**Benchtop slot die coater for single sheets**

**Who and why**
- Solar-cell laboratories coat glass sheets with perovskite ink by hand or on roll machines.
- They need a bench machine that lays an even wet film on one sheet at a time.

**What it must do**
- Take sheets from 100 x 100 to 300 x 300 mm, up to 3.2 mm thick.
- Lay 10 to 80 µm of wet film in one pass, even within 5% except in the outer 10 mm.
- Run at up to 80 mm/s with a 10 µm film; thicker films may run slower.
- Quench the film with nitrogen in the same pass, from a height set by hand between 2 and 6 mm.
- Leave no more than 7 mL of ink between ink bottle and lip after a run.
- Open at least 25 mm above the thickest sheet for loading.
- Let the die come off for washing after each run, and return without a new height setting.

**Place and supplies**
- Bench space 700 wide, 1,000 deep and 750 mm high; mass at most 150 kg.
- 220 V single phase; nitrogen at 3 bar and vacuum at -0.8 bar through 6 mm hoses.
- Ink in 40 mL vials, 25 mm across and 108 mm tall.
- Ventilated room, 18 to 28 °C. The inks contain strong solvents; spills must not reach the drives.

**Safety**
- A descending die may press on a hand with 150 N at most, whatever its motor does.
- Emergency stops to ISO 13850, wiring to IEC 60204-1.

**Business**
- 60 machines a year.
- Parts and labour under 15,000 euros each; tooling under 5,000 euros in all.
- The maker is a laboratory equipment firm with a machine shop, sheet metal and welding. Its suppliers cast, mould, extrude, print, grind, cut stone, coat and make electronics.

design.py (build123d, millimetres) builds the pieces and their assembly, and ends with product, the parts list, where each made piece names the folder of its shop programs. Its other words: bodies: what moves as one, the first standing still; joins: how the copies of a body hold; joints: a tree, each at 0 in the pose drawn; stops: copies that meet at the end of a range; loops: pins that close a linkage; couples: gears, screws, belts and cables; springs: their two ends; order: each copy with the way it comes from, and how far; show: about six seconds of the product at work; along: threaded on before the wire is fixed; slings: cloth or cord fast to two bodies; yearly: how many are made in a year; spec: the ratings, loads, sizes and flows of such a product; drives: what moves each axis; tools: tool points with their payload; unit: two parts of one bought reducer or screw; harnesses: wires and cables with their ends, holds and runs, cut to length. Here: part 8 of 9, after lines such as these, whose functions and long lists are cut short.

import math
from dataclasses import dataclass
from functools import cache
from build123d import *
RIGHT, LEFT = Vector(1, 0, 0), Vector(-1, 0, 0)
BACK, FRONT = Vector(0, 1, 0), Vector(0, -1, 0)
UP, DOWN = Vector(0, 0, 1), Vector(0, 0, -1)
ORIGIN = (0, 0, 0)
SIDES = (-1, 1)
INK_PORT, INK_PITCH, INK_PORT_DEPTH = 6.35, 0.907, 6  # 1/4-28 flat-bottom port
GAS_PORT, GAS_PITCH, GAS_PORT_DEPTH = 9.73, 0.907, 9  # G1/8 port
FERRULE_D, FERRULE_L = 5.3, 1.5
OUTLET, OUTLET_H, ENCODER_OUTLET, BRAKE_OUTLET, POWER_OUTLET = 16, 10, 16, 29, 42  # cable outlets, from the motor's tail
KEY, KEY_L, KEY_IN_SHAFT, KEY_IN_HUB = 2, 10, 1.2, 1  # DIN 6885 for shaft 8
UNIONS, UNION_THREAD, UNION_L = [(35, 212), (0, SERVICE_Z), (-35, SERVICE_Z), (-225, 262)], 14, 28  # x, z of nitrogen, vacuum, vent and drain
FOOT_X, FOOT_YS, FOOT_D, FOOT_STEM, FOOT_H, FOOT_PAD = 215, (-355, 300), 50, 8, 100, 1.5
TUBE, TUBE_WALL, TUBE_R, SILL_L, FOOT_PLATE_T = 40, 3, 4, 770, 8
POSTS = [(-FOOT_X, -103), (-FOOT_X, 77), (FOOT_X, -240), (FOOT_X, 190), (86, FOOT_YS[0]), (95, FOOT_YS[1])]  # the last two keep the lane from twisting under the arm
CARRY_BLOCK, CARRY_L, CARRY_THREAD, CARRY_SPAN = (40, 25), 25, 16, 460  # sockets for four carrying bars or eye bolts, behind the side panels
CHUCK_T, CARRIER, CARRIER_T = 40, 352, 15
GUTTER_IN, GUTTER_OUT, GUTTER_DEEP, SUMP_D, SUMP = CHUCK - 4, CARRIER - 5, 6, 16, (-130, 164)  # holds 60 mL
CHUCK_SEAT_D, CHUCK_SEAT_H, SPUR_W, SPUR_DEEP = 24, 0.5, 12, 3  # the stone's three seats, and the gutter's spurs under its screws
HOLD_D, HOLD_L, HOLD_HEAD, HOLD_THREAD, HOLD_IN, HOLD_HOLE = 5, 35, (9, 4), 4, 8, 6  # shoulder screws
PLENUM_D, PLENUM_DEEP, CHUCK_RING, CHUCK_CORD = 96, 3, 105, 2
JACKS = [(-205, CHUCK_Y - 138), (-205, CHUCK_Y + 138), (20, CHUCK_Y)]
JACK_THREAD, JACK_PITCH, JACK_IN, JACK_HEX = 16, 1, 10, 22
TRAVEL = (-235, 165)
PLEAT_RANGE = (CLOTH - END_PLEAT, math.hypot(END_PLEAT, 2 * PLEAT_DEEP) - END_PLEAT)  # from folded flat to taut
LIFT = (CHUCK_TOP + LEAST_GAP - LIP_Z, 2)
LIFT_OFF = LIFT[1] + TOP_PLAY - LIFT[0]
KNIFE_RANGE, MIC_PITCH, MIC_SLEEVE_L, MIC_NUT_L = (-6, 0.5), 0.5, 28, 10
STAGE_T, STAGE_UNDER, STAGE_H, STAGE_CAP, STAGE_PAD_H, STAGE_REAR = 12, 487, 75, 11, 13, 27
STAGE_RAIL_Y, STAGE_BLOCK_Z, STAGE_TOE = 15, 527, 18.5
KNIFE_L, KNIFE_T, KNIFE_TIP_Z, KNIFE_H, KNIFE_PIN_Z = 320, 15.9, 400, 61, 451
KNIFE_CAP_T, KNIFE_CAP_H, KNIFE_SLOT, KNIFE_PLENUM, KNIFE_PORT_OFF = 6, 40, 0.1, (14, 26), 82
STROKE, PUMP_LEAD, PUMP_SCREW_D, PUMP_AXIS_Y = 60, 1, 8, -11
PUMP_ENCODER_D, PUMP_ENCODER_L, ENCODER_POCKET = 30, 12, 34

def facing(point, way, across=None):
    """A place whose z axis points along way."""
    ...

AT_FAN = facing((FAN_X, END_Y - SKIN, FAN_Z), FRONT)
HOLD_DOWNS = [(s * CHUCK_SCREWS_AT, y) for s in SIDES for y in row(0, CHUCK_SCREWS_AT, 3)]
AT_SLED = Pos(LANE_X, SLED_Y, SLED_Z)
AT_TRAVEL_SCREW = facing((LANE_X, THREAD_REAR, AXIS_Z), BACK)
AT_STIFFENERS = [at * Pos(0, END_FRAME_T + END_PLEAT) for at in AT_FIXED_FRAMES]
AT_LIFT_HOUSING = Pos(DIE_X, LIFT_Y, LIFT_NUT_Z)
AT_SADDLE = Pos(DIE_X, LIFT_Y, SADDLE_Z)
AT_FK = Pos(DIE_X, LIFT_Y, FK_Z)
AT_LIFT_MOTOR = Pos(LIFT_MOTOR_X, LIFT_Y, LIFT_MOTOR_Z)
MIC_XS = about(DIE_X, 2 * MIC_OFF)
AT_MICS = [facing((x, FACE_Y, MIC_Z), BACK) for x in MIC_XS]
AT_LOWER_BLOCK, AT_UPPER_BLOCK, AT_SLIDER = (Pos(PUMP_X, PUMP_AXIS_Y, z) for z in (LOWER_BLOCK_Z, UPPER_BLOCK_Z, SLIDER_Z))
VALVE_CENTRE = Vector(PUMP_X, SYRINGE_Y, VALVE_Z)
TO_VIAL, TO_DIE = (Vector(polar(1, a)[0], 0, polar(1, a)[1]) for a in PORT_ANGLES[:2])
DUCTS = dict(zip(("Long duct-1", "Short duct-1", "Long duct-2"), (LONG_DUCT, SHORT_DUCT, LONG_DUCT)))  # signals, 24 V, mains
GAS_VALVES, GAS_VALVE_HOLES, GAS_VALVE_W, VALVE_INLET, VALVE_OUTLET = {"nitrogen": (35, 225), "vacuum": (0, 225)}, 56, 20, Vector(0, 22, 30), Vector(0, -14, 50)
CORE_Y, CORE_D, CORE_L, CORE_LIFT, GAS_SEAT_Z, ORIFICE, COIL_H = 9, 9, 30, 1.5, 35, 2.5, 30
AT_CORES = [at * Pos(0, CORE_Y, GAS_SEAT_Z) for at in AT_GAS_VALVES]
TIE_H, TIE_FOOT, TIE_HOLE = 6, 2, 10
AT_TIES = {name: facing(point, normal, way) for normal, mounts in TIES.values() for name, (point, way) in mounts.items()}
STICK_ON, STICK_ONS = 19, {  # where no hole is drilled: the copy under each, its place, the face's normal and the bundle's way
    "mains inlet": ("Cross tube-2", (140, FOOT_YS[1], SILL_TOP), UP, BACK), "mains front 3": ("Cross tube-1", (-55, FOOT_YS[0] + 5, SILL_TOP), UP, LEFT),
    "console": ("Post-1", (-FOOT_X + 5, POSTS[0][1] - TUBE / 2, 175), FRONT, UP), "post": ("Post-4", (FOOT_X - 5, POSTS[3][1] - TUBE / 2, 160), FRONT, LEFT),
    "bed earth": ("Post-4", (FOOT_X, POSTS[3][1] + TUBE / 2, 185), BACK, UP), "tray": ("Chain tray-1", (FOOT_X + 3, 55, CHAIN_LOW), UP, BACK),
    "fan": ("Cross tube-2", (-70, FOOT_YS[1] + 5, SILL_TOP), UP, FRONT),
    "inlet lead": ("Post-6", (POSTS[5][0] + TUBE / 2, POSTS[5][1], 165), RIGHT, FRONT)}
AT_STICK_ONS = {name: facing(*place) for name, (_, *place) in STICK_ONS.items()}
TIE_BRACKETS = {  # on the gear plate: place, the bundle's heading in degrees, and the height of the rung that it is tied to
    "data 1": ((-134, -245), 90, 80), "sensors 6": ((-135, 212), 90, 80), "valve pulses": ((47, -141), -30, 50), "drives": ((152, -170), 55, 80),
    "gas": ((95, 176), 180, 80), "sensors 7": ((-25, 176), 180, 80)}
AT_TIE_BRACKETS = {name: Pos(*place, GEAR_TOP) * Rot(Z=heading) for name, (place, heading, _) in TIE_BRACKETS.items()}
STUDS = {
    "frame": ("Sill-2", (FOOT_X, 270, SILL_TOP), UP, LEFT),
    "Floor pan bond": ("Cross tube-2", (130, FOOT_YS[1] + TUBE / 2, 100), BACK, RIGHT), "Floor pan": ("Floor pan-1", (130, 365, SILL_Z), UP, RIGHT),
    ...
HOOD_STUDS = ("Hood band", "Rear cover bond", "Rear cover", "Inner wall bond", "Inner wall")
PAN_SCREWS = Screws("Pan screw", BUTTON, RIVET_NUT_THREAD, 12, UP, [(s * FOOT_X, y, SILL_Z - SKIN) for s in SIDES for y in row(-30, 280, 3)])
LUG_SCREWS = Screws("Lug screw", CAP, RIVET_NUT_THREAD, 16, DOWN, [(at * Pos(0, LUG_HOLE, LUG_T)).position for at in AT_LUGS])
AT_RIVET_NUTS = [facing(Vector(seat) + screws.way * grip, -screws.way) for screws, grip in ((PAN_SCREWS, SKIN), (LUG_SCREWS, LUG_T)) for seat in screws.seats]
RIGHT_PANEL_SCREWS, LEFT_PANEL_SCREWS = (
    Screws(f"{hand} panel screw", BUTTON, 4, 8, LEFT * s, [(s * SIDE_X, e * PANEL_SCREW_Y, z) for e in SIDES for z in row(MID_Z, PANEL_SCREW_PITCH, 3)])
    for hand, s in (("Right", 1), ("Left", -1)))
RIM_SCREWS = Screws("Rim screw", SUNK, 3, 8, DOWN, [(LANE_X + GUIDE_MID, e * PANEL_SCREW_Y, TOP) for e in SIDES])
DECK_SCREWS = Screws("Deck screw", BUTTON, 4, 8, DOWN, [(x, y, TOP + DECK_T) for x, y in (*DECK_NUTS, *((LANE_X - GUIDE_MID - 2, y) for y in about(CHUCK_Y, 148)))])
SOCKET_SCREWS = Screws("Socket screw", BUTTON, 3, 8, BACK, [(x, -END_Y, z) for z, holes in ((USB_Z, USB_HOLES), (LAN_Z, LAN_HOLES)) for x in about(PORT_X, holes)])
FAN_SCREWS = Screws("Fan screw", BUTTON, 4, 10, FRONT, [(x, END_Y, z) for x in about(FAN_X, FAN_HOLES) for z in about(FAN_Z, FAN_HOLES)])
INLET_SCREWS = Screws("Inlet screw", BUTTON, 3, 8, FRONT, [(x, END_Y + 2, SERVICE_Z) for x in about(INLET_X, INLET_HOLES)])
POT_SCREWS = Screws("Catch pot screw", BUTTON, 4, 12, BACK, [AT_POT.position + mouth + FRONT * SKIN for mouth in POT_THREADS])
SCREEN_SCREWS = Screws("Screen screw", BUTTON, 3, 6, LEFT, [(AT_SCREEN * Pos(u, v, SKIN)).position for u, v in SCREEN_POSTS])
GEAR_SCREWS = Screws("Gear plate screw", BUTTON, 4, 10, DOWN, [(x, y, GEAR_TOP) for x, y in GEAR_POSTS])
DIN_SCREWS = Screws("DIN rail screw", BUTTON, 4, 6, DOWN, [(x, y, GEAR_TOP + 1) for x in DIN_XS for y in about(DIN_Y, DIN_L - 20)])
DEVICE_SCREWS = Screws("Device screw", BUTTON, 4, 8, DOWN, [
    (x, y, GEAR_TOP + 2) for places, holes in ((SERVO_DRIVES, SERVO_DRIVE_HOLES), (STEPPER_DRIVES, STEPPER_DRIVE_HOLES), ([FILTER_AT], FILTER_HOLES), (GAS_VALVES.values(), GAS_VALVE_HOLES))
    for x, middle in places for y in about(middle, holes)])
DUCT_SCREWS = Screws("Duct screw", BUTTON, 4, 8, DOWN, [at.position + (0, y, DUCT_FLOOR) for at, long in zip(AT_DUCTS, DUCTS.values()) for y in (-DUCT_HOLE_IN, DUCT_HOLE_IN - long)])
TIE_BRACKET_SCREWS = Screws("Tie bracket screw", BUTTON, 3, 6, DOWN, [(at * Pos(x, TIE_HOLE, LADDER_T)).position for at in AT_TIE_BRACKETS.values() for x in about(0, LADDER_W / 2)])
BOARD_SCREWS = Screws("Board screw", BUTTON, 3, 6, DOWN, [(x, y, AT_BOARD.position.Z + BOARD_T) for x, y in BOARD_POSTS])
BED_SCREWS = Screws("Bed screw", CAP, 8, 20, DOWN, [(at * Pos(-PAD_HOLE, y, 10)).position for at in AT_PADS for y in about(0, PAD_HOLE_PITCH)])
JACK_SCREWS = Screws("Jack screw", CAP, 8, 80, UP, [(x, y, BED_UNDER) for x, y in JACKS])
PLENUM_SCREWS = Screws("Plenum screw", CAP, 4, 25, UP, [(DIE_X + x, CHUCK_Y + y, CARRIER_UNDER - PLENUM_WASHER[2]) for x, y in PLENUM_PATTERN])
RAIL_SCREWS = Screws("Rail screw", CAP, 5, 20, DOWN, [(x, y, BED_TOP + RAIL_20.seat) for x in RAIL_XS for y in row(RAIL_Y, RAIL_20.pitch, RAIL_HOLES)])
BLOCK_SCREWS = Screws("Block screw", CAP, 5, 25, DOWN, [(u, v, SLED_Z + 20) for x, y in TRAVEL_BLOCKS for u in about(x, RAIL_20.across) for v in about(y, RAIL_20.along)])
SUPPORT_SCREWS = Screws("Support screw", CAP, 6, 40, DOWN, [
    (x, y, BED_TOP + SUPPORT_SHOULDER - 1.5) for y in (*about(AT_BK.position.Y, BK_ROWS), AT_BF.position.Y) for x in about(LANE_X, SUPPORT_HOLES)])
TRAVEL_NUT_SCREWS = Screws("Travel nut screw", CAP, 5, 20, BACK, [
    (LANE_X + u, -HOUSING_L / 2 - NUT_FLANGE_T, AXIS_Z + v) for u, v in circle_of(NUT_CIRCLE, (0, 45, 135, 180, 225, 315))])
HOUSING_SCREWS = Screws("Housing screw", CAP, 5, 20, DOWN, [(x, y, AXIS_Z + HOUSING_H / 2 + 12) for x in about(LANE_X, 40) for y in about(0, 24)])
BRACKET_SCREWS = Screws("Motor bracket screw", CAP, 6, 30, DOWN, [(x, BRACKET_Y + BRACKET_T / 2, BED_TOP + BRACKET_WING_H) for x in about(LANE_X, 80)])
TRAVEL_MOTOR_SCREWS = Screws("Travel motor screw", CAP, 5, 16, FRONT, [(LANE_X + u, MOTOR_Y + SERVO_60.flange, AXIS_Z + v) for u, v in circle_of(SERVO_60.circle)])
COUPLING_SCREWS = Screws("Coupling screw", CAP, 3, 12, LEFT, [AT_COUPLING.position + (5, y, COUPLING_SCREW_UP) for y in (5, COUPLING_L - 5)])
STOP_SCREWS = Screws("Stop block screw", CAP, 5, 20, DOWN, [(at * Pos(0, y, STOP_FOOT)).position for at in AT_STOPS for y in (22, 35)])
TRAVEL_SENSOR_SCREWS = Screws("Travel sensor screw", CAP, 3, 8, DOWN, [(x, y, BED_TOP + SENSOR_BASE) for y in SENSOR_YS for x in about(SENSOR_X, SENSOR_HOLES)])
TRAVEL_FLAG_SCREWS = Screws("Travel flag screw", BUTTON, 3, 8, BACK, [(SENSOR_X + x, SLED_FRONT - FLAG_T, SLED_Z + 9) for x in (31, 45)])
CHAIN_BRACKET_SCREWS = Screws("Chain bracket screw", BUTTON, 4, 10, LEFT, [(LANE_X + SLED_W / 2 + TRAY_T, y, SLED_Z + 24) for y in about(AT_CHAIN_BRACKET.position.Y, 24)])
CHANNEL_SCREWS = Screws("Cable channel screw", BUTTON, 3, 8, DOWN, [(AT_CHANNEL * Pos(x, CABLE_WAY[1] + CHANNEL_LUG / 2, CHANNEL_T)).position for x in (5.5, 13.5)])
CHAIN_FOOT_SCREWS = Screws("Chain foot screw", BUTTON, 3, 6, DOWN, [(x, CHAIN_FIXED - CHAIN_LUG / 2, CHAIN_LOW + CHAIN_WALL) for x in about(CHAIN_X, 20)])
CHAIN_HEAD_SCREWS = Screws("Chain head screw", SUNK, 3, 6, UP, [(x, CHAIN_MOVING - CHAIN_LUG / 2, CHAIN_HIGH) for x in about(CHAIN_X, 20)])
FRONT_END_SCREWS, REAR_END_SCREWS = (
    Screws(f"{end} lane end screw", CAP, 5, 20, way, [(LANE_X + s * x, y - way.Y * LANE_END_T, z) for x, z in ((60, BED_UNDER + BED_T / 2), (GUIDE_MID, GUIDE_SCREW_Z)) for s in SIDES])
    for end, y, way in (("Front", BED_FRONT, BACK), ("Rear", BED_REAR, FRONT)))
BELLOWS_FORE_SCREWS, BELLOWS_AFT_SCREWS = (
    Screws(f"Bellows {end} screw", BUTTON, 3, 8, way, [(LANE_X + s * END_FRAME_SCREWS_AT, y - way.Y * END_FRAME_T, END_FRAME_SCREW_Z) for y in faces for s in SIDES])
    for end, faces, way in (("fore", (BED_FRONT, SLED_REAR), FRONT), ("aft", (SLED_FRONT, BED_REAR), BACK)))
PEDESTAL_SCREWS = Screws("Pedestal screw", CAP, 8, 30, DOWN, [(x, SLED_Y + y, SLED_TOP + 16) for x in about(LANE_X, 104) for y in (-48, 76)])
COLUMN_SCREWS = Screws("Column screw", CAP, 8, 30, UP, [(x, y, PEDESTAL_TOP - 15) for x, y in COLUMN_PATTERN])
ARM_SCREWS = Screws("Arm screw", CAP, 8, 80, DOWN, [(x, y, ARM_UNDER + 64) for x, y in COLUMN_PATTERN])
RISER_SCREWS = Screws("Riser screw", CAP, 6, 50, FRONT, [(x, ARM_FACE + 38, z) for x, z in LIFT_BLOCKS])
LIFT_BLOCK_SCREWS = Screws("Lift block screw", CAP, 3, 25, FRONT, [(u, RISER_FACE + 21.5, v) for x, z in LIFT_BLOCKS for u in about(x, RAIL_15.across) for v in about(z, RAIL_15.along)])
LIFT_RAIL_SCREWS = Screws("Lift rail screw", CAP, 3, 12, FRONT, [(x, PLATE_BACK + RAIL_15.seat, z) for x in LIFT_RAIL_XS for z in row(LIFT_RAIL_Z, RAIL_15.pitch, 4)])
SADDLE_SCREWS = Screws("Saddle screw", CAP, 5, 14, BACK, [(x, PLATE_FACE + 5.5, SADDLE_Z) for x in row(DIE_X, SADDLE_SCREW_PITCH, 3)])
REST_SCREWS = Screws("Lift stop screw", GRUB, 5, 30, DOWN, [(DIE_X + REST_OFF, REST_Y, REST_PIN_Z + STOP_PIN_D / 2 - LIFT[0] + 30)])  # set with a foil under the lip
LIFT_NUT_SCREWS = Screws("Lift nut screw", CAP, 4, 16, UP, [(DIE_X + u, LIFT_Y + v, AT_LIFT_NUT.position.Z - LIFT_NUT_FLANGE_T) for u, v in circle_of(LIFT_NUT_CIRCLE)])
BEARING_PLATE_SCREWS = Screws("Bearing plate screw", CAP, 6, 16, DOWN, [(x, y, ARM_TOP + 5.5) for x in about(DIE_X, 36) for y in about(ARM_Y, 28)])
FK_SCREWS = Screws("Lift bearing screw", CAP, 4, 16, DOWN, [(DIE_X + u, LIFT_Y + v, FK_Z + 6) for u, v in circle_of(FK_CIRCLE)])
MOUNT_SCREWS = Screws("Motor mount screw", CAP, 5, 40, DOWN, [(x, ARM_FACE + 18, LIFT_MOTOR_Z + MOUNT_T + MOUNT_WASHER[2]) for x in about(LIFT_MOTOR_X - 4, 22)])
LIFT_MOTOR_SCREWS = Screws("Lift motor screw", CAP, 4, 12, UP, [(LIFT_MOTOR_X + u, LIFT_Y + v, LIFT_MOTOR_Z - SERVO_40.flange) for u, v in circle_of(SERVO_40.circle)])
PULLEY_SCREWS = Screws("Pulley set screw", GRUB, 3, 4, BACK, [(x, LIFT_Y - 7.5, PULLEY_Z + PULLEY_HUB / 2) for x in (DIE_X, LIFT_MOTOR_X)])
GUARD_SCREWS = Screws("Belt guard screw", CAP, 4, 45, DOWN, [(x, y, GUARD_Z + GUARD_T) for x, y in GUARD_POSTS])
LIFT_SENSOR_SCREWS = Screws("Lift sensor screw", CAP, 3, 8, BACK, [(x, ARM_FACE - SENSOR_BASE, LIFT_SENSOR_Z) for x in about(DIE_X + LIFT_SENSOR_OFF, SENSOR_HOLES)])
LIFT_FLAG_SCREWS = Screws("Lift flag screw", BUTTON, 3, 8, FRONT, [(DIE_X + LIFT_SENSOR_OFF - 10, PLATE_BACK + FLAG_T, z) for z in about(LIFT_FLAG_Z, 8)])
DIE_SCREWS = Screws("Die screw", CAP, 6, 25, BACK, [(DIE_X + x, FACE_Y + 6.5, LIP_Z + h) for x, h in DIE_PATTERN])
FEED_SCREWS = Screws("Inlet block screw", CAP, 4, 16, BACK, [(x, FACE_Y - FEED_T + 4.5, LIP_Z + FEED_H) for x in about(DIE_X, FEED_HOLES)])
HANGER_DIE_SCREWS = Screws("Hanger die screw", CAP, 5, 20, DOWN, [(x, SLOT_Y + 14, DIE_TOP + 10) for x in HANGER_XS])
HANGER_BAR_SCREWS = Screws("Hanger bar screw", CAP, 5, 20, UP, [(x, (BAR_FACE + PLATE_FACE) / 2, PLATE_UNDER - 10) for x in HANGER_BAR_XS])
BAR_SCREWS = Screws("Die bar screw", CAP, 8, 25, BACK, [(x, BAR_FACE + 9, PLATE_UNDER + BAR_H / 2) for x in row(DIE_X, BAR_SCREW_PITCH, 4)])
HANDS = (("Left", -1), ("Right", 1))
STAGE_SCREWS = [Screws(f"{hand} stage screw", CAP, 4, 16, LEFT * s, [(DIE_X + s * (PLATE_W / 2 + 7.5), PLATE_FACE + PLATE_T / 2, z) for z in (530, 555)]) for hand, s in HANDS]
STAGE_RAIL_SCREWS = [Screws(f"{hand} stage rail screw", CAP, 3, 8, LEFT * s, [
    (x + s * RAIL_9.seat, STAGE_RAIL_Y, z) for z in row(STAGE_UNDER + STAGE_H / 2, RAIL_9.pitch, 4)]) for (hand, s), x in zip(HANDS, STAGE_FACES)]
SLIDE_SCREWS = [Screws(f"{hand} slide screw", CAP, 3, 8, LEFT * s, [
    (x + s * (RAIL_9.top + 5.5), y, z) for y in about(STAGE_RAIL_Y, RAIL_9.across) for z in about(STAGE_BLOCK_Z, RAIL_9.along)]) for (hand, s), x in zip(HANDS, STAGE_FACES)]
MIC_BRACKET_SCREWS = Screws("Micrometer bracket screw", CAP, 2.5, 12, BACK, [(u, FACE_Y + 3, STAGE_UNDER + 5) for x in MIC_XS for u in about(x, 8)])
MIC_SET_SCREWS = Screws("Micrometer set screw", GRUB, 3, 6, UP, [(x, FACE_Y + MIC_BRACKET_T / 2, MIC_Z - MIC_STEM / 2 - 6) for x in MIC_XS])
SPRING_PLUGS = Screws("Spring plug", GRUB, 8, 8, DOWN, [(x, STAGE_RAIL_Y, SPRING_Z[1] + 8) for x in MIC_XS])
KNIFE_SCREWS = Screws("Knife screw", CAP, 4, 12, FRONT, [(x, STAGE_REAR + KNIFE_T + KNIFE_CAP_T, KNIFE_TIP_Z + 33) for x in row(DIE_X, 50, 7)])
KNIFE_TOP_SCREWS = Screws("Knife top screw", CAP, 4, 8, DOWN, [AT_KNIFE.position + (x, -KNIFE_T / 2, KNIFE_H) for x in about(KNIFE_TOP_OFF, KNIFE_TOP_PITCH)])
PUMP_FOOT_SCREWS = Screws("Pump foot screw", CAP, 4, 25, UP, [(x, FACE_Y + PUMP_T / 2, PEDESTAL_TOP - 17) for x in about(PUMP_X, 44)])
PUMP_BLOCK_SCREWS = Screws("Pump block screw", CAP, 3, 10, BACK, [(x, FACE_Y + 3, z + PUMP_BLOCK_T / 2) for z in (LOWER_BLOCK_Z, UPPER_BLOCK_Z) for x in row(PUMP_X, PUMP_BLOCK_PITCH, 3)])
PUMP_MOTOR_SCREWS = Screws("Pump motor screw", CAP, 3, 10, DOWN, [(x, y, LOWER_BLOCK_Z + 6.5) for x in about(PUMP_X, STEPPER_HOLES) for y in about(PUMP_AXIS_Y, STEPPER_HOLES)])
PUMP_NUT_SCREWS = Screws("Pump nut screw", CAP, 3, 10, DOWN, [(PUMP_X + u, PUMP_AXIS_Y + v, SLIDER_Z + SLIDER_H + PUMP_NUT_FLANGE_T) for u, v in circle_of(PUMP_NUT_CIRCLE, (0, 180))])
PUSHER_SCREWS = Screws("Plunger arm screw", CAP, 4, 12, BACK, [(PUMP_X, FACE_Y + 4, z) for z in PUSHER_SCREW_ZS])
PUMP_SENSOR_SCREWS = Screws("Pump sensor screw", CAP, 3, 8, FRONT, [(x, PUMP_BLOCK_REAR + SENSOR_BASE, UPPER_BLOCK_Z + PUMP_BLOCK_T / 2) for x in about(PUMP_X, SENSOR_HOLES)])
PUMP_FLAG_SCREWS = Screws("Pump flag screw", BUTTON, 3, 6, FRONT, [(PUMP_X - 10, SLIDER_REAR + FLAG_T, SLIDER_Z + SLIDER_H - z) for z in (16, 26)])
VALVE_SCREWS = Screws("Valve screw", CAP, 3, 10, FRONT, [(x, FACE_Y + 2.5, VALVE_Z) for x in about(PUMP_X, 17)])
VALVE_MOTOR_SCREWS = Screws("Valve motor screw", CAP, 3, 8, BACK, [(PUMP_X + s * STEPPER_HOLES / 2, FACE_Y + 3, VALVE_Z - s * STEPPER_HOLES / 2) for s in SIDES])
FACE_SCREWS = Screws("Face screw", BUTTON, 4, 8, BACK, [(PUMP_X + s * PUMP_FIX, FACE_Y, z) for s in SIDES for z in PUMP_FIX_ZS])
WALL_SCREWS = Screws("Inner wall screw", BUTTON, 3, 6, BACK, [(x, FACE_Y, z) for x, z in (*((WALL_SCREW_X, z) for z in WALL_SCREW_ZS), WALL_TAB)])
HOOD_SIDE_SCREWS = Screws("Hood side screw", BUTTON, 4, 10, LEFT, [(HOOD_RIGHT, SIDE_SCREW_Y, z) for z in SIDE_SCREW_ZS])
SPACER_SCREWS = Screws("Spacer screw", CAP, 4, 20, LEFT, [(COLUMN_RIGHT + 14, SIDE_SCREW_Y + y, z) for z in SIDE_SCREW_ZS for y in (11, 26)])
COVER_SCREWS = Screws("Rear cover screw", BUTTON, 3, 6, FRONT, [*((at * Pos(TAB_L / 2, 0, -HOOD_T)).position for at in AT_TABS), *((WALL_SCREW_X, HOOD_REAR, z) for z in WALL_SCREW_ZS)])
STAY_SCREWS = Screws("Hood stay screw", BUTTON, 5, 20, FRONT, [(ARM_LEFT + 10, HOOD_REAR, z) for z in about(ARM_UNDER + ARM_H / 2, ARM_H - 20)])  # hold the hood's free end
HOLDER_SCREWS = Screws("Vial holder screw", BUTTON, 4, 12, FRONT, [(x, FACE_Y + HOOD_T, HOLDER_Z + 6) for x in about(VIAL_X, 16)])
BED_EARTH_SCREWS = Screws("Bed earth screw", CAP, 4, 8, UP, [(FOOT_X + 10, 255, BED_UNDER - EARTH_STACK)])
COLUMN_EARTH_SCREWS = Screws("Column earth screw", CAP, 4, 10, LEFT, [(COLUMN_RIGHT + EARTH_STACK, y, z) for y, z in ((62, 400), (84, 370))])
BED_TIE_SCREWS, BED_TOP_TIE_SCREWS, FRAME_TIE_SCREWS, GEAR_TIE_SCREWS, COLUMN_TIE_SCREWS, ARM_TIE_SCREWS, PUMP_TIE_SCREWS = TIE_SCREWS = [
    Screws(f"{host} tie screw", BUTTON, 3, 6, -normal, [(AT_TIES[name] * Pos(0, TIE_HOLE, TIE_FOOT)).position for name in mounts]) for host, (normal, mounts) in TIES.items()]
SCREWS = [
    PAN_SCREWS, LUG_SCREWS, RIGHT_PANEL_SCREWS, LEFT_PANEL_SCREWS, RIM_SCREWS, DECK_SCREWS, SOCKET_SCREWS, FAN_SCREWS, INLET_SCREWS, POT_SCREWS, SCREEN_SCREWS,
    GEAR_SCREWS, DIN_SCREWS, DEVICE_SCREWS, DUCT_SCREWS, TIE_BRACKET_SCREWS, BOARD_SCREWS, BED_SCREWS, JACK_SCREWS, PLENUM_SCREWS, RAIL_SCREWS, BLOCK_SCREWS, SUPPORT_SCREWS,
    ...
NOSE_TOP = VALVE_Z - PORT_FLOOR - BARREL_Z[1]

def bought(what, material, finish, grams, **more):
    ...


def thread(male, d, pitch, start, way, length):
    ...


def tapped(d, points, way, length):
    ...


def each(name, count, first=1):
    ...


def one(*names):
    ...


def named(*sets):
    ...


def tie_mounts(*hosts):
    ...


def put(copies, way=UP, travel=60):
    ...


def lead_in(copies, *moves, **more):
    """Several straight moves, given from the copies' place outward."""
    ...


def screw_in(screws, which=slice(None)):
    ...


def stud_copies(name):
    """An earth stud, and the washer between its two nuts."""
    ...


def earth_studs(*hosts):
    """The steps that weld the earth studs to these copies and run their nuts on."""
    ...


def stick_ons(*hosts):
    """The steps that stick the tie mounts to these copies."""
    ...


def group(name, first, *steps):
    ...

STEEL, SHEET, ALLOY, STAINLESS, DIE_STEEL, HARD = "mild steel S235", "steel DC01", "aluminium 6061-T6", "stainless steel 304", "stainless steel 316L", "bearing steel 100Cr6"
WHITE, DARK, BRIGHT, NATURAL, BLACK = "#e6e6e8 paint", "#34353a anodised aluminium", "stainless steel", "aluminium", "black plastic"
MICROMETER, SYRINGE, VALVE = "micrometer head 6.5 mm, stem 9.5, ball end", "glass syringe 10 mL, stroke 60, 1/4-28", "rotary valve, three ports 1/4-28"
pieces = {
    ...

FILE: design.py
    "Valve cover": bought(VALVE, ALLOY, "#27519c anodised aluminium", 2),
    "Valve plug": bought(VALVE, "PTFE", "white plastic", 3),
    "Syringe cap": bought(SYRINGE, DIE_STEEL, BRIGHT, 16, threads=[thread(True, INK_PORT, INK_PITCH, (0, 0, NOSE_TOP), DOWN, 7)]),
    "Syringe barrel": bought(SYRINGE, "borosilicate glass 3.3", "clear", 16),
    "Syringe collar": bought(SYRINGE, "PTFE", "white plastic", 3),
    "Collar O-ring": bought(SYRINGE, "rubber FKM", "black rubber", 0.2),
    "Plunger tip": bought(SYRINGE, "PTFE", "white plastic", 4),
    "Plunger rod": bought(SYRINGE, STAINLESS, BRIGHT, 25),
    "Tube nut": bought("flangeless nut 1/4-28 with ferrule, for tube 3.2", "PEEK", "#c9bca6 plastic", 1.2, threads=[thread(True, INK_PORT, INK_PITCH, (0, 0, FERRULE_L), UP, 12 - FERRULE_L)]),
    "Vial tube": bought("PTFE tube 3.2 x 1.6, 300 long", "PTFE", "#e2e5f2 plastic", 4, flexible=True),
    "Vial": bought("glass vial 40 mL, 25 x 108, screw neck 20-400", "borosilicate glass 3.3", "clear", 22),
    **{s.name: {"bought": f"{s.standard} M{s.d}x{s.length}", "finish": BRIGHT} for s in SCREWS},
}
pieces["Jack"]["threads"] = [thread(True, JACK_THREAD, 1, (0, 0, -JACK_IN), UP, 24)]
pieces["Foot plate"]["threads"] = tapped(FOOT_STEM, [ORIGIN], UP, FOOT_PLATE_T)
pieces["Chuck carrier"]["threads"] = [thread(False, GAS_PORT, GAS_PITCH, (*SUMP, -CARRIER_T), UP, CARRIER_T - GUTTER_DEEP),
                                      *tapped(HOLD_THREAD, [(x, y, -SPUR_DEEP) for x, y in HOLD_DOWNS], DOWN, CARRIER_T - SPUR_DEEP)]
pieces["Plenum plate"]["threads"] = [thread(False, GAS_PORT, GAS_PITCH, (0, 0, -CARRIER_T), UP, CARRIER_T - PLENUM_DEEP)]
pieces["Carry block"]["threads"] = tapped(CARRY_THREAD, [ORIGIN], UP, CARRY_L)
pieces["Knife body"]["threads"] = [thread(False, GAS_PORT, GAS_PITCH, (KNIFE_PORT_OFF, -KNIFE_T / 2, KNIFE_H), DOWN, GAS_PORT_DEPTH)]
pieces["Bed"]["threads"] = [thread(False, JACK_THREAD, 1, (x, y, 0), DOWN, JACK_IN + 2) for x, y in JACKS]

LANE_ENDS = ("front", "rear")
BELLOWS_COPIES = [[f"Bellows frame-{k}", f"Bellows end pleat-{k}", f"Bellows stiffener-{k}", f"{end.capitalize()} bellows-1", f"Bellows frame-{k + 2}"] for k, end in enumerate(LANE_ENDS, 1)]
DUCT_COVERS = [duct.replace("-", " cover-") for duct in DUCTS]
BED_WASHER, *COLUMN_WASHERS = each("Lock washer", 3, len(STUDS) + 1)
SLIDER_COPIES = [*one("Pump slider", "Pump nut", "Plunger arm", "Pump flag"), *each("Ball bush", 2), *named(PUMP_NUT_SCREWS, PUSHER_SCREWS, PUMP_FLAG_SCREWS)]
bodies = {
    "frame": ["Bed-1"],  # the energy chain rolls with the carriage, but stands still here
    "travel screw": [*one("Travel ball screw", "Fixed support inner rings", "Floating support inner ring", "Circlip", "Travel bearing nut", "Coupling", "Travel motor shaft"),
                     *COUPLING_SCREWS.names],
    "carriage": [
        *one("Carriage", "Travel nut housing", "Travel ball nut", "Travel flag", "Chain bracket", "Chain moving end", "Cable channel", "Pedestal", "Column", "Arm", "Bearing plate",
             "Lift bearing", "Motor mount", "Lift motor", "Lift belt", "Belt guard", "Pump plate", "Lower pump block", "Upper pump block", "Pump motor", "Pump bearing outer ring", "Pump sensor", "Valve neck",
             "Valve body", "Valve cover", "Valve motor", "Syringe cap", "Syringe barrel", "Syringe collar", "Collar O-ring", "Vial tube", "Vial holder", "Vial", "Hood face", "Hood band", "Notch liner", "Inner wall", "Rear cover"),
        *one("Angled grease nipple", "Grease O-ring", "Lift sensor", "Lower stop pin"), "Lift stop pin-2", *each("Spring anchor", 2, 3), *each("Balance spring", 2),
        "Emergency stop-2", "Legend plate-2", "Button nut-3",
        *each("Travel block", 4), *each("Column dowel", 4), *each("Riser", 2), *each("Lift block", 4), *each("Pump rod", 2), *each("Tube nut", 2),
        *each("Grease nipple", 4), *each("Motor mount washer", 2), *each("Guard post", 2), *each("Bellows frame", 2, 3), *each("Wall nut", 5), *(copy for name in HOOD_STUDS for copy in stud_copies(name)), *COLUMN_WASHERS,
        *each("Hood tab", 4), *each("Hood spacer", 2), *each("Hood stay", 2), *tie_mounts("Column", "Arm top", "Pump"), *BELLOWS_FORE_SCREWS.names[2:], *BELLOWS_AFT_SCREWS.names[:2],
        *named(BLOCK_SCREWS, HOUSING_SCREWS, TRAVEL_NUT_SCREWS, TRAVEL_FLAG_SCREWS, CHAIN_BRACKET_SCREWS, CHAIN_HEAD_SCREWS, CHANNEL_SCREWS, PEDESTAL_SCREWS, COLUMN_SCREWS, ARM_SCREWS,
               RISER_SCREWS, LIFT_BLOCK_SCREWS, BEARING_PLATE_SCREWS, FK_SCREWS, MOUNT_SCREWS, LIFT_MOTOR_SCREWS, LIFT_SENSOR_SCREWS, PUMP_FOOT_SCREWS, PUMP_BLOCK_SCREWS,
               PUMP_MOTOR_SCREWS, PUMP_SENSOR_SCREWS, VALVE_SCREWS, VALVE_MOTOR_SCREWS, FACE_SCREWS, WALL_SCREWS, HOOD_SIDE_SCREWS, SPACER_SCREWS, COVER_SCREWS, STAY_SCREWS, HOLDER_SCREWS,
               GUARD_SCREWS, COLUMN_EARTH_SCREWS, COLUMN_TIE_SCREWS, ARM_TIE_SCREWS, PUMP_TIE_SCREWS)],
    "lift screw": one("Lift ball screw", "Lift bearing inner rings", "Lift bearing nut", "Screw pulley", "Pulley set screw", "Pulley key"),
    "lift motor": [*one("Lift motor shaft", "Motor pulley"), "Pulley set screw-2", "Pulley key-2"],
    "lift nut": [*one("Lift nut housing", "Lift stop pin", "Lift ball nut"), "Grease nipple-5", *each("Nut guide pin", 2), *LIFT_NUT_SCREWS.names],
    "lift": [
        *one("Lift plate", "Lift saddle", "Stop screw nut", "Touch sensor", "Touch sensor nut", "Lift flag", "Die front", "Shim", "Die rear", "Inlet block", "Inlet O-ring", "Bleed elbow",
             "Bleed seal", "Bleed cap", "Die bar", "Left stage", "Right stage"), "Tube nut-3", *each("Spring anchor", 2), *each("Die pin", 2), *each("Tilt screw", 2),
        *each("Lift rail", 2), *each("Die dowel", 2), *each("Die hanger", 2), *each("Stage rail", 2), *each("Stage spring", 2), *each("Micrometer bracket", 2), *each("Micrometer sleeve", 2),
        *named(LIFT_RAIL_SCREWS, SADDLE_SCREWS, REST_SCREWS, LIFT_FLAG_SCREWS, DIE_SCREWS, FEED_SCREWS, HANGER_DIE_SCREWS, HANGER_BAR_SCREWS, BAR_SCREWS,
               *STAGE_SCREWS, *STAGE_RAIL_SCREWS, MIC_BRACKET_SCREWS, MIC_SET_SCREWS, SPRING_PLUGS)],
    **{f"{hand.lower()} thimble": [f"Micrometer thimble-{k + 1}"] for k, (hand, _) in enumerate(HANDS)},
    **{f"{hand.lower()} slide": [f"{hand} slide-1", f"Stage block-{k + 1}", f"Shoulder screw-{k + 1}", *SLIDE_SCREWS[k].names] for k, (hand, _) in enumerate(HANDS)},
    "knife": [*one("Knife body", "Knife cap"), "Gas elbow-1", *named(KNIFE_SCREWS, KNIFE_TOP_SCREWS)],
    "pump screw": one("Pump lead screw", "Pump bearing inner ring"),

    "plunger": [*SLIDER_COPIES, *one("Thumb screw", "Plunger tip", "Plunger rod")],
    "valve plug": one("Valve plug", "Valve motor shaft"),
    "fan rotor": ["Fan rotor-1"],
    **{f"{end} stiffener": [f"Bellows stiffener-{k + 1}"] for k, end in enumerate(LANE_ENDS)},  # all stiffeners slide; only each bellows' first is a body
    **{f"{medium} core": [f"Solenoid core-{k + 1}"] for k, medium in enumerate(GAS_VALVES)},
}

joins = [
    # frame: MIG fillets
    *[[tube, sill, "weld"] for tube in each("Cross tube", 2) for sill in each("Sill", 2)],
    *[[f"{piece}-{k + 1}", f"Sill-{k // 2 + 1}", "weld"] for piece in ("Post", "Carry block") for k in range(4)],
    *[[post, tube, "weld"] for post, tube in zip(each("Post", 2, 5), each("Cross tube", 2))],
    *[[f"Post pad-{k + 1}", f"Post-{k + 1}", "weld"] for k in range(len(POSTS))],  # the frame is then stress-relieved, and all pads are milled level in one set-up
    *[[f"Foot plate-{k + 1}", f"Sill-{k % 2 + 1}", "weld"] for k in range(4)],
    ["Chain tray-1", "Sill-2", "weld"],
    *[[f"Sill plug-{k + 1}", f"Sill-{k % 2 + 1}", "press"] for k in range(4)],  # they grip by ribs, drawn plain
    *[[f"Rivet nut-{k + 1}", f"Sill-{1 + (at.position.X > 0)}", "crimp"] for k, at in enumerate(AT_RIVET_NUTS)],
    # cabinet and hood: TIG corners, dressed; strips, lugs, bearers and ledges spot welded
    *[[f"{end} top-1", f"{end} wrap-1", "weld"] for end in ("Front", "Rear")],
    *[[f"{piece}-{k + 1}", ("Front wrap-1", "Rear wrap-1")[k // 2], "weld"] for piece in ("Seam strip", "Cabinet lug") for k in range(4)],
    ["Console tray-1", "Left panel-1", "weld"], ["Pot niche-1", "Rear wrap-1", "weld"],
    *[[bearer, top, "weld"] for bearer, top in zip(each("Deck bearer", 2), one("Front top", "Rear top"))],
    *[[ledge, "Left panel-1", "weld"] for ledge in each("Deck ledge", 2)],
    ["Hood band-1", "Hood face-1", "weld"], ["Notch liner-1", "Hood face-1", "weld"],
    *[[tab, "Hood band-1", "weld"] for tab in each("Hood tab", 4)],
    *[[stay, "Rear cover-1", "weld"] for stay in each("Hood stay", 2)],
    *[[stud_copies(name)[0], host, "weld"] for name, (host, *_) in STUDS.items()],
    # nuts and standoffs are clinched: the sheet flows into a groove of the shank, which is drawn plain
    *[[nut, "Rear wrap-1", "press"] for nut in each("Inlet nut", 2)],
    *[[nut, "Inner wall-1", "press"] for nut in each("Wall nut", 5)],
    *[[f"Panel nut-{k + 1}", f"Seam strip-{k // 3 + 1}", "press"] for k in range(12)],
    *[[f"Deck nut-{k + 1}", ("Front top-1", "Rear top-1")[k // 6], "press"] for k in range(12)],
    *[[post, "Floor pan-1", "press"] for post in each("Plate standoff", 6)],
    *[[post, "Gear plate-1", "press"] for post in each("Board standoff", 6)],
    *[[device, "DIN rail-1", "snap"] for device in one("Controller", "Safety relay", "Signal terminals")],
    *[[device, "DIN rail-2", "snap"] for device in one("Power supply", "Contactor", "Breaker", "Mains terminals")],
    *[[f"End stop-{k + 1}", f"DIN rail-{k // 2 + 1}", "snap"] for k in range(4)],
    *[[cover, duct, "snap"] for cover, duct in zip(DUCT_COVERS, DUCTS)],
    *[[f"Adhesive mount-{k + 1}", host, "glue"] for k, (host, *_) in enumerate(STICK_ONS.values())],
    *[[cap, "Chuck-1", "press"] for cap in each("Chuck cap", 4)],
    ["Chuck seal-1", "Chuck-1", "glue"],
    *[[insert, "Chuck-1", "glue"] for insert in each("Chuck insert", 4)],  # epoxy
    ["Floating support inner ring-1", "Travel ball screw-1", "press"], ["Circlip-1", "Travel ball screw-1", "snap"],  # the bought screw's seat is drawn at its nominal size
    ["Coupling-1", "Travel ball screw-1", "clamp"], ["Coupling-1", "Travel motor shaft-1", "clamp"],
    *[[*neighbours, "glue"] for copies in BELLOWS_COPIES for neighbours in zip(copies, copies[1:])],  # each bellows is bought whole, its cloth in one length
    *[[dowel, "Column-1", "press"] for dowel in each("Column dowel", 4)],
    *[[dowel, "Die rear-1", "press"] for dowel in each("Die dowel", 2)],
    *[[pin, "Lift nut housing-1", "press"] for pin in ("Lift stop pin-1", *each("Nut guide pin", 2))],
    *[[pin, "Arm-1", "press"] for pin in ("Lift stop pin-2", "Lower stop pin-1")],
    *[[pin, "Lift plate-1", "press"] for pin in each("Die pin", 2)],
    *[[rod, "Lower pump block-1", "glue"] for rod in each("Pump rod", 2)],  # retaining compound
    *[[bush, "Pump slider-1", "glue"] for bush in each("Ball bush", 2)],  # retaining compound
    ["Pump bearing outer ring-1", "Upper pump block-1", "press"], ["Pump bearing inner ring-1", "Pump lead screw-1", "press"],  # the bought screw's seat is drawn at its nominal size
    ["Tube nut-1", "Vial tube-1", "crimp"],  # tightening the nut squeezes its ferrule onto the tube
    ["Vial-1", "Vial holder-1", "rests"],
]


def joint(name, kind, on, moves, at, axis, **more):
    return {"name": name, "type": kind, "on": on, "moves": moves, "at": list(Vector(at)), "axis": list(axis), **more}


# Feet, chuck jacks, tilt and stop screws, belt take-up, thumb screw, regulator, the catch pot's jar and the bought switches are set or worked by hand, and have no joints
joints = [
    joint("travel", "slide", "frame", "carriage", AT_SLED.position, BACK, range=list(TRAVEL)),
    joint("travel screw", "hinge", "frame", "travel screw", AT_TRAVEL_SCREW.position, FRONT),
    joint("lift", "slide", "carriage", "lift nut", AT_LIFT_HOUSING.position, UP, range=list(LIFT)),
    joint("lift-off", "slide", "lift nut", "lift", AT_SADDLE.position, UP, range=[0, LIFT_OFF], after={"lift": LIFT[0]}),
    joint("lift screw", "hinge", "carriage", "lift screw", AT_FK.position, DOWN),
    joint("lift motor", "hinge", "carriage", "lift motor", AT_LIFT_MOTOR.position, DOWN),
    joint("plunger", "slide", "carriage", "plunger", AT_SLIDER.position, UP, range=[-STROKE, 0]),
    joint("pump screw", "hinge", "carriage", "pump screw", AT_LOWER_BLOCK.position, DOWN),
    joint("valve", "hinge", "carriage", "valve plug", VALVE_CENTRE, FRONT, range=[0, 120]),
    joint("fan", "hinge", "frame", "fan rotor", AT_FAN.position, FRONT),
    *[joint(f"{end} pleat", "slide", "frame", f"{end} stiffener", at.position, FRONT * s, range=list(PLEAT_RANGE)) for end, s, at in zip(LANE_ENDS, SIDES, AT_STIFFENERS)],
    *[joint(medium, "slide", "frame", f"{medium} core", at.position, UP, range=[0, CORE_LIFT]) for medium, at in zip(GAS_VALVES, AT_CORES)],
    *[joint(f"{hand.lower()} micrometer", "screw", "lift", f"{hand.lower()} thimble", at.position, BACK, pitch=MIC_PITCH, range=[360 * v / MIC_PITCH for v in KNIFE_RANGE],
            holds_by=[f"Micrometer thimble-{k + 1}", f"Micrometer sleeve-{k + 1}"]) for k, ((hand, _), at) in enumerate(zip(HANDS, AT_MICS))],
    *[joint(f"{hand.lower()} knife end", "slide", "lift", f"{hand.lower()} slide", (x, STAGE_RAIL_Y, STAGE_BLOCK_Z), UP, range=list(KNIFE_RANGE)) for (hand, _), x in zip(HANDS, MIC_XS)],
    joint("knife tilt", "hinge", "left slide", "knife", (MIC_XS[0], STAGE_REAR + KNIFE_T / 2, KNIFE_PIN_Z), BACK),  # the two slides keep it within 1.3 degrees
]

order = [
    {"put": ["Sill-1"]}, put(each("Cross tube", 2), RIGHT), put("Sill-2", RIGHT), put(each("Foot plate", 4), DOWN, 20), put("Chain tray-1"), put(each("Post", len(POSTS))), put(each("Post pad", len(POSTS))),
    put(each("Carry block", 2), LEFT), put(each("Carry block", 2, 3), RIGHT),
    *earth_studs(*each("Sill", 2), *each("Cross tube", 2)), put(each("Sill plug", 2), FRONT, 15), put(each("Sill plug", 2, 3), BACK, 15),
    *[put(f"Rivet nut-{k + 1}", Plane(at).z_dir, 15) for k, at in enumerate(AT_RIVET_NUTS)],
    put(tie_mounts("Frame")), screw_in(FRAME_TIE_SCREWS), *stick_ons("Chain tray-1", *each("Cross tube", 2), *each("Post", len(POSTS))),
    group("electrics", "Gear plate-1", *earth_studs("Gear plate-1"), put(each("Board standoff", 6), DOWN, 15), put(each("DIN rail", 2)), screw_in(DIN_SCREWS),
          put(tie_mounts("Gear plate")), screw_in(GEAR_TIE_SCREWS), put(each("Tie bracket", len(TIE_BRACKETS))), screw_in(TIE_BRACKET_SCREWS), put(list(DUCTS)), screw_in(DUCT_SCREWS),
          put([*each("Servo drive", 2), *each("Stepper drive", 2), *one("Mains filter", "Filter terminals", "Interface board")]),
          *[put([f"Solenoid {part}-{k}" for part in ("valve", "coil", "core")]) for k in (1, 2)],
          screw_in(DEVICE_SCREWS), screw_in(BOARD_SCREWS), put(one("Controller", "Safety relay", "Signal terminals", "Power supply", "Contactor", "Breaker", "Mains terminals")),
          put(each("End stop", 4)), put(DUCT_COVERS, UP, 10)),
    group("floor", "Floor pan-1", *earth_studs("Floor pan-1"), put(each("Plate standoff", 6), DOWN, 15), put("@electrics"), screw_in(GEAR_SCREWS)),
    put("@floor", DOWN, 160), screw_in(PAN_SCREWS),
    *[step for k in range(1, 5) for step in (group(f"foot {k}", [f"Foot-{k}", f"Foot pad-{k}"], put(f"Foot nut-{k}")), put(f"@foot {k}", DOWN, 40))],
    group("bed", "Bed-1", put(tie_mounts("Bed"), DOWN), screw_in(BED_TIE_SCREWS), put(BED_WASHER, DOWN), screw_in(BED_EARTH_SCREWS),
          put(tie_mounts("Bed top")), screw_in(BED_TOP_TIE_SCREWS)),
    put("@bed"), screw_in(BED_SCREWS),

    put(each("Travel rail", 2)), screw_in(RAIL_SCREWS), put(each("Travel block", 4), FRONT, 450),
    put(each("Grease nipple", 4)[::2], FRONT, 10), put(each("Grease nipple", 4)[1::2], BACK, 10),
    put(each("Travel sensor", 3)), screw_in(TRAVEL_SENSOR_SCREWS),
    group("travel screw", one("Travel ball screw", "Travel ball nut"), put("Travel nut housing-1", BACK, 300), screw_in(TRAVEL_NUT_SCREWS),
          put(one("Fixed support", "Fixed support inner rings"), BACK), put("Travel bearing nut-1", BACK), put("Coupling-1", BACK),
          put(one("Floating support", "Floating support inner ring"), FRONT), put("Circlip-1", FRONT, 10)),
    put("@travel screw"), screw_in(SUPPORT_SCREWS),
    put("Motor bracket-1"), screw_in(BRACKET_SCREWS), put(one("Travel motor", "Travel motor shaft"), BACK, 100), screw_in(TRAVEL_MOTOR_SCREWS), screw_in(COUPLING_SCREWS),
    put(each("Stop block", 2)), screw_in(STOP_SCREWS), put("Buffer-1", BACK, 15), put("Buffer-2", FRONT, 15),
    group("carriage", "Carriage-1", put("Angled grease nipple-1", FRONT, 10), put("Grease O-ring-1", DOWN, 10)), put("@carriage"), screw_in(BLOCK_SCREWS), screw_in(HOUSING_SCREWS),
    put("Travel flag-1"), screw_in(TRAVEL_FLAG_SCREWS), put("Chain bracket-1", RIGHT), screw_in(CHAIN_BRACKET_SCREWS),
    put(one("Energy chain", "Chain moving end"), RIGHT), screw_in(CHAIN_FOOT_SCREWS), screw_in(CHAIN_HEAD_SCREWS),

    *[step for k in range(1, 4) for step in (group(f"jack {k}", f"Jack-{k}", put(f"Jack nut-{k}", DOWN, 25)), put(f"@jack {k}"))],
    group("stone", "Chuck-1", put(each("Chuck insert", 4), DOWN, 15), put("Chuck seal-1", UP, 20),
          group("plenum", "Plenum plate-1", put("Chuck elbow-1", DOWN), put("Chuck O-ring-1")), put("@plenum", DOWN), put(each("Plenum washer", 4), DOWN), screw_in(PLENUM_SCREWS)),
    group("chuck", "Chuck carrier-1", put("Drain elbow-1", DOWN), put("@stone"), put(each("Chuck spring", 6), UP, 30), put(each("Chuck screw", 6)), put(each("Chuck cap", 4), UP, 10)),
    put("@chuck"), lead_in(JACK_SCREWS.names[:2], DOWN * 82, LEFT * 100), lead_in(JACK_SCREWS.names[2:], DOWN * 82, FRONT * 48, RIGHT * 300),

    group("pump drive", "Lower pump block-1", put(one("Pump motor", "Pump lead screw"), DOWN, 160), screw_in(PUMP_MOTOR_SCREWS), put(each("Pump rod", 2)),
          group("slider", "Pump slider-1", put(each("Ball bush", 2)), put("Pump nut-1"), screw_in(PUMP_NUT_SCREWS), put("Pump flag-1", BACK), screw_in(PUMP_FLAG_SCREWS)),
          put("@slider", UP, 100),
          group("pump head", "Upper pump block-1", put(one("Pump bearing outer ring", "Pump bearing inner ring"), DOWN), put("Pump sensor-1", BACK), screw_in(PUMP_SENSOR_SCREWS)),
          put("@pump head")),
    group("pump", "Pump plate-1", put(tie_mounts("Pump"), BACK), screw_in(PUMP_TIE_SCREWS),
          put(one("Valve neck", "Valve body", "Valve cover", "Valve plug"), FRONT), screw_in(VALVE_SCREWS), put(one("Valve motor", "Valve motor shaft"), BACK),
          screw_in(VALVE_MOTOR_SCREWS), put("@pump drive", BACK), screw_in(PUMP_BLOCK_SCREWS),
          put("Plunger arm-1", FRONT), screw_in(PUSHER_SCREWS),
          lead_in(one("Syringe cap", "Syringe barrel", "Syringe collar", "Collar O-ring", "Plunger tip", "Plunger rod"), DOWN * 10, FRONT * 40, aside={name: [0, 0, -30] for name in SLIDER_COPIES}),
          put("Thumb screw-1", FRONT, 15)),
    group("column", "Column-1", put(each("Column dowel", 2), DOWN, 20), put(each("Column dowel", 2, 3), UP, 20), put("Pedestal-1", DOWN), screw_in(COLUMN_SCREWS),
          put("Arm-1"), screw_in(ARM_SCREWS), put(tie_mounts("Column"), FRONT), screw_in(COLUMN_TIE_SCREWS), put(tie_mounts("Arm top")), screw_in(ARM_TIE_SCREWS),
          put(COLUMN_WASHERS, RIGHT), screw_in(COLUMN_EARTH_SCREWS), lead_in(["@pump"], UP * (PUMP_ENCODER_L + 2), FRONT * 100), screw_in(PUMP_FOOT_SCREWS)),
    put("@column"), screw_in(PEDESTAL_SCREWS), put("Cable channel-1", RIGHT, 30), screw_in(CHANNEL_SCREWS),
    put(["Lift stop pin-2", "Lower stop pin-1", *each("Spring anchor", 2, 3)], FRONT, 20), put("Lift sensor-1", FRONT), screw_in(LIFT_SENSOR_SCREWS), put(each("Hood spacer", 2), RIGHT), screw_in(SPACER_SCREWS),

    group("lift screw", one("Lift ball screw", "Lift ball nut"), put("Grease nipple-5", DOWN, 10), put("Lift nut housing-1", UP, 110), screw_in(LIFT_NUT_SCREWS), put("Lift stop pin-1", BACK, 20),
          put(each("Nut guide pin", 2), UP, 20), put("Lift saddle-1", UP, 110), screw_in(REST_SCREWS), put("Touch sensor-1", UP, 20), put(one("Stop screw nut", "Touch sensor nut"), UP, 15)),
    *[group(f"stage {k + 1}", f"{hand} stage-1", put(f"Stage rail-{k + 1}", RIGHT * s), screw_in(STAGE_RAIL_SCREWS[k]), put(f"Stage block-{k + 1}", DOWN, 70),
            put(f"{hand} slide-1", RIGHT * s), screw_in(SLIDE_SCREWS[k]), put(f"Stage spring-{k + 1}", UP, 30), screw_in(SPRING_PLUGS, slice(k, k + 1)),
            put(f"Micrometer bracket-{k + 1}", FRONT), screw_in(MIC_BRACKET_SCREWS, slice(2 * k, 2 * k + 2)),
            put([f"Micrometer sleeve-{k + 1}", f"Micrometer thimble-{k + 1}"], FRONT), screw_in(MIC_SET_SCREWS, slice(k, k + 1))) for k, (hand, s) in enumerate(HANDS)],
    group("knife", "Knife body-1", put("Knife cap-1", BACK), screw_in(KNIFE_SCREWS), screw_in(KNIFE_TOP_SCREWS), put("Gas elbow-1")),
    group("lift", "Lift plate-1", put(each("Lift rail", 2), BACK), screw_in(LIFT_RAIL_SCREWS), put(each("Lift block", 4), UP, 140),
          put("Lift flag-1", BACK), screw_in(LIFT_FLAG_SCREWS), put(each("Die pin", 2), FRONT, 15), put(each("Spring anchor", 2), BACK, 10),
          put(each("Riser", 2), BACK), screw_in(LIFT_BLOCK_SCREWS), put("@lift screw", BACK), screw_in(SADDLE_SCREWS),
          put("@stage 1", LEFT), screw_in(STAGE_SCREWS[0]), put("@stage 2", RIGHT), screw_in(STAGE_SCREWS[1]), put("@knife", BACK), put(each("Shoulder screw", 2), BACK, 30)),
    put("@lift", FRONT, 150), screw_in(RISER_SCREWS), put(each("Balance spring", 2), UP, 120),
    put("Bearing plate-1"), screw_in(BEARING_PLATE_SCREWS), put(one("Lift bearing", "Lift bearing inner rings")), screw_in(FK_SCREWS), put("Lift bearing nut-1"),
    group("lift motor", "Motor mount-1", put(one("Lift motor", "Lift motor shaft"), DOWN), screw_in(LIFT_MOTOR_SCREWS)),
    put("@lift motor", UP, 130), put(each("Motor mount washer", 2)), screw_in(MOUNT_SCREWS),
    put(each("Guard post", 2)), put("Belt guard-1"), screw_in(GUARD_SCREWS), lead_in(each("Pulley key", 2), BACK * KEY, UP * 30), put(one("Screw pulley", "Motor pulley")), screw_in(PULLEY_SCREWS), put("Lift belt-1"),

    group("die holder", "Die bar-1", put(each("Die hanger", 2), DOWN), screw_in(HANGER_BAR_SCREWS), put(each("Tilt screw", 2), UP, 15)),
    group("die", "Die rear-1", put(each("Die dowel", 2), FRONT, 20), put("Shim-1", FRONT), put("Die front-1", FRONT), screw_in(DIE_SCREWS),
          group("inlet", "Inlet block-1", put("Inlet O-ring-1", BACK, 10)), put("@inlet", FRONT), screw_in(FEED_SCREWS),
          put(one("Bleed elbow", "Bleed seal", "Bleed cap")), put("@die holder", BACK), screw_in(HANGER_DIE_SCREWS)),
    put("@die", FRONT, 120), screw_in(BAR_SCREWS),

    put("Lane end-1", FRONT), screw_in(FRONT_END_SCREWS, slice(2)), put("Lane end-2", BACK), screw_in(REAR_END_SCREWS, slice(2)),
    lead_in(["Left guide-1"], UP * 40, FRONT * 500), screw_in(FRONT_END_SCREWS, slice(2, 3)), screw_in(REAR_END_SCREWS, slice(2, 3)),
    *[put(copies, RIGHT, 200) for copies in BELLOWS_COPIES], screw_in(BELLOWS_FORE_SCREWS), screw_in(BELLOWS_AFT_SCREWS),
    put("Right guide-1", RIGHT), screw_in(FRONT_END_SCREWS, slice(3, 4)), screw_in(REAR_END_SCREWS, slice(3, 4)),
    group("hood", "Hood face-1", put(one("Hood band", "Notch liner"), BACK), put(each("Hood tab", 4), BACK), *earth_studs("Hood band-1", "Hood face-1"),
          put("Vial holder-1", FRONT), screw_in(HOLDER_SCREWS),
          group("inner wall", "Inner wall-1", *earth_studs("Inner wall-1"), put(each("Wall nut", 3), BACK, 5), put(each("Wall nut", 2, 4), FRONT, 5)), put("@inner wall", BACK, 160), screw_in(WALL_SCREWS)),
    put("@hood", FRONT, 220), screw_in(FACE_SCREWS), screw_in(HOOD_SIDE_SCREWS),
    group("rear cover", "Rear cover-1", *earth_studs("Rear cover-1"), put(each("Hood stay", 2), FRONT, 15), put("Legend plate-2", BACK), put("Emergency stop-2", BACK), put("Button nut-3", FRONT)),
    put("@rear cover", BACK), screw_in(COVER_SCREWS), screw_in(STAY_SCREWS),
    put("Vial-1", UP, 50),
    group("vial line", "Vial tube-1", put("Tube nut-1", -TO_VIAL, 30)), put("@vial line", TO_VIAL, 10),
    put("Tube nut-2", TO_DIE, 10), put("Tube nut-3", UP, 10),

    *[group(f"{end.lower()} cap", f"{end} wrap-1", group(f"{end.lower()} top", f"{end} top-1", *earth_studs(f"{end} top-1"), put(each("Deck nut", 6, 6 * k + 1), DOWN, 10),
                                                        put(f"Deck bearer-{k + 1}", DOWN)), put(f"@{end.lower()} top"),
            *[step for n, s in zip((2 * k + 1, 2 * k + 2), SIDES)
              for step in (group(f"strip {n}", f"Seam strip-{n}", put(each("Panel nut", 3, 3 * n - 2), LEFT * s, 10)), put(f"@strip {n}", LEFT * s, 10))],
            put(each("Cabinet lug", 2, 2 * k + 1), inward), *earth_studs(f"{end} wrap-1"), *fittings)
      for k, (end, inward, fittings) in enumerate((
          ("Front", BACK, [put(one("USB socket", "Network socket"), BACK), screw_in(SOCKET_SCREWS)]),
          ("Rear", FRONT, [put("Pot niche-1", FRONT), put(each("Inlet nut", 2), FRONT, 5), put(one("Fan", "Fan rotor"), FRONT), screw_in(FAN_SCREWS),
                           put(["Mains inlet-1", *each("Bulkhead union", 3), "Drain union-1"], BACK), screw_in(INLET_SCREWS), put(each("Union nut", len(UNIONS)), FRONT),
                           put(one("Catch pot head", "Catch pot gasket", "Catch pot jar"), BACK, 80), screw_in(POT_SCREWS),
                           put("Gas regulator-1", FRONT), put("Regulator nut-1", BACK)])))],
    put("@front cap", FRONT, 250), put("@rear cap", BACK, 270),
    *[lead_in([name], UP * 18, FRONT * 78 * e, RIGHT * 120 * s) for name, (e, s) in zip(LUG_SCREWS.names, ((e, s) for e in SIDES for s in SIDES))],

    group("deck", "Deck-1", *earth_studs("Deck-1")), lead_in(["@deck"], UP * 15, LEFT * 400), put(DECK_SCREWS.names, UP, 25),
    group("console", "Left panel-1", put(["Console tray-1", *each("Deck ledge", 2)], RIGHT), *earth_studs("Left panel-1"),
          put("Legend plate-1", LEFT), put(one("Touchscreen", "Emergency stop", "Start button"), LEFT, 90), screw_in(SCREEN_SCREWS), put(each("Button nut", 2), RIGHT)),
    put("@console", LEFT, 100), screw_in(LEFT_PANEL_SCREWS),
    group("side", "Right panel-1", *earth_studs("Right panel-1")), put("@side", RIGHT, 80), screw_in(RIGHT_PANEL_SCREWS), screw_in(RIM_SCREWS),
]


def plug(copy, by, at, out, **more):
    return {"on": copy, "by": by, "at": list(Vector(at)), "out": list(out), **more}


def motor_lead(copy, at, servo, outlet):
    """Where a servo motor's own cable leaves it."""
    plane = Plane(at)
    return plug(copy, "lead", plane.from_local_coords((0, servo.size / 2 + OUTLET_H, outlet - servo.length)), plane.y_dir)


TIE_SEATS = {**{name: (f"{piece}-{k + 1}", at * Pos(0, 0, TIE_H)) for piece, places in (("Tie mount", AT_TIES), ("Adhesive mount", AT_STICK_ONS)) for k, (name, at) in enumerate(places.items())},
             **{name: (f"Tie bracket-{k + 1}", AT_TIE_BRACKETS[name] * facing((0, 0, rung), BACK)) for k, (name, (*_, rung)) in enumerate(TIE_BRACKETS.items())}}


def tied(bundles, **more):
    """Cable ties on the mounts and brackets of these names, round bundles of these diameters."""
    return {name: {"tie": copy, "at": list((seat * Pos(0, 0, bundles[name] / 2)).position), "along": list(Plane(seat).x_dir), **more}
            for name, (copy, seat) in TIE_SEATS.items() if name in bundles}
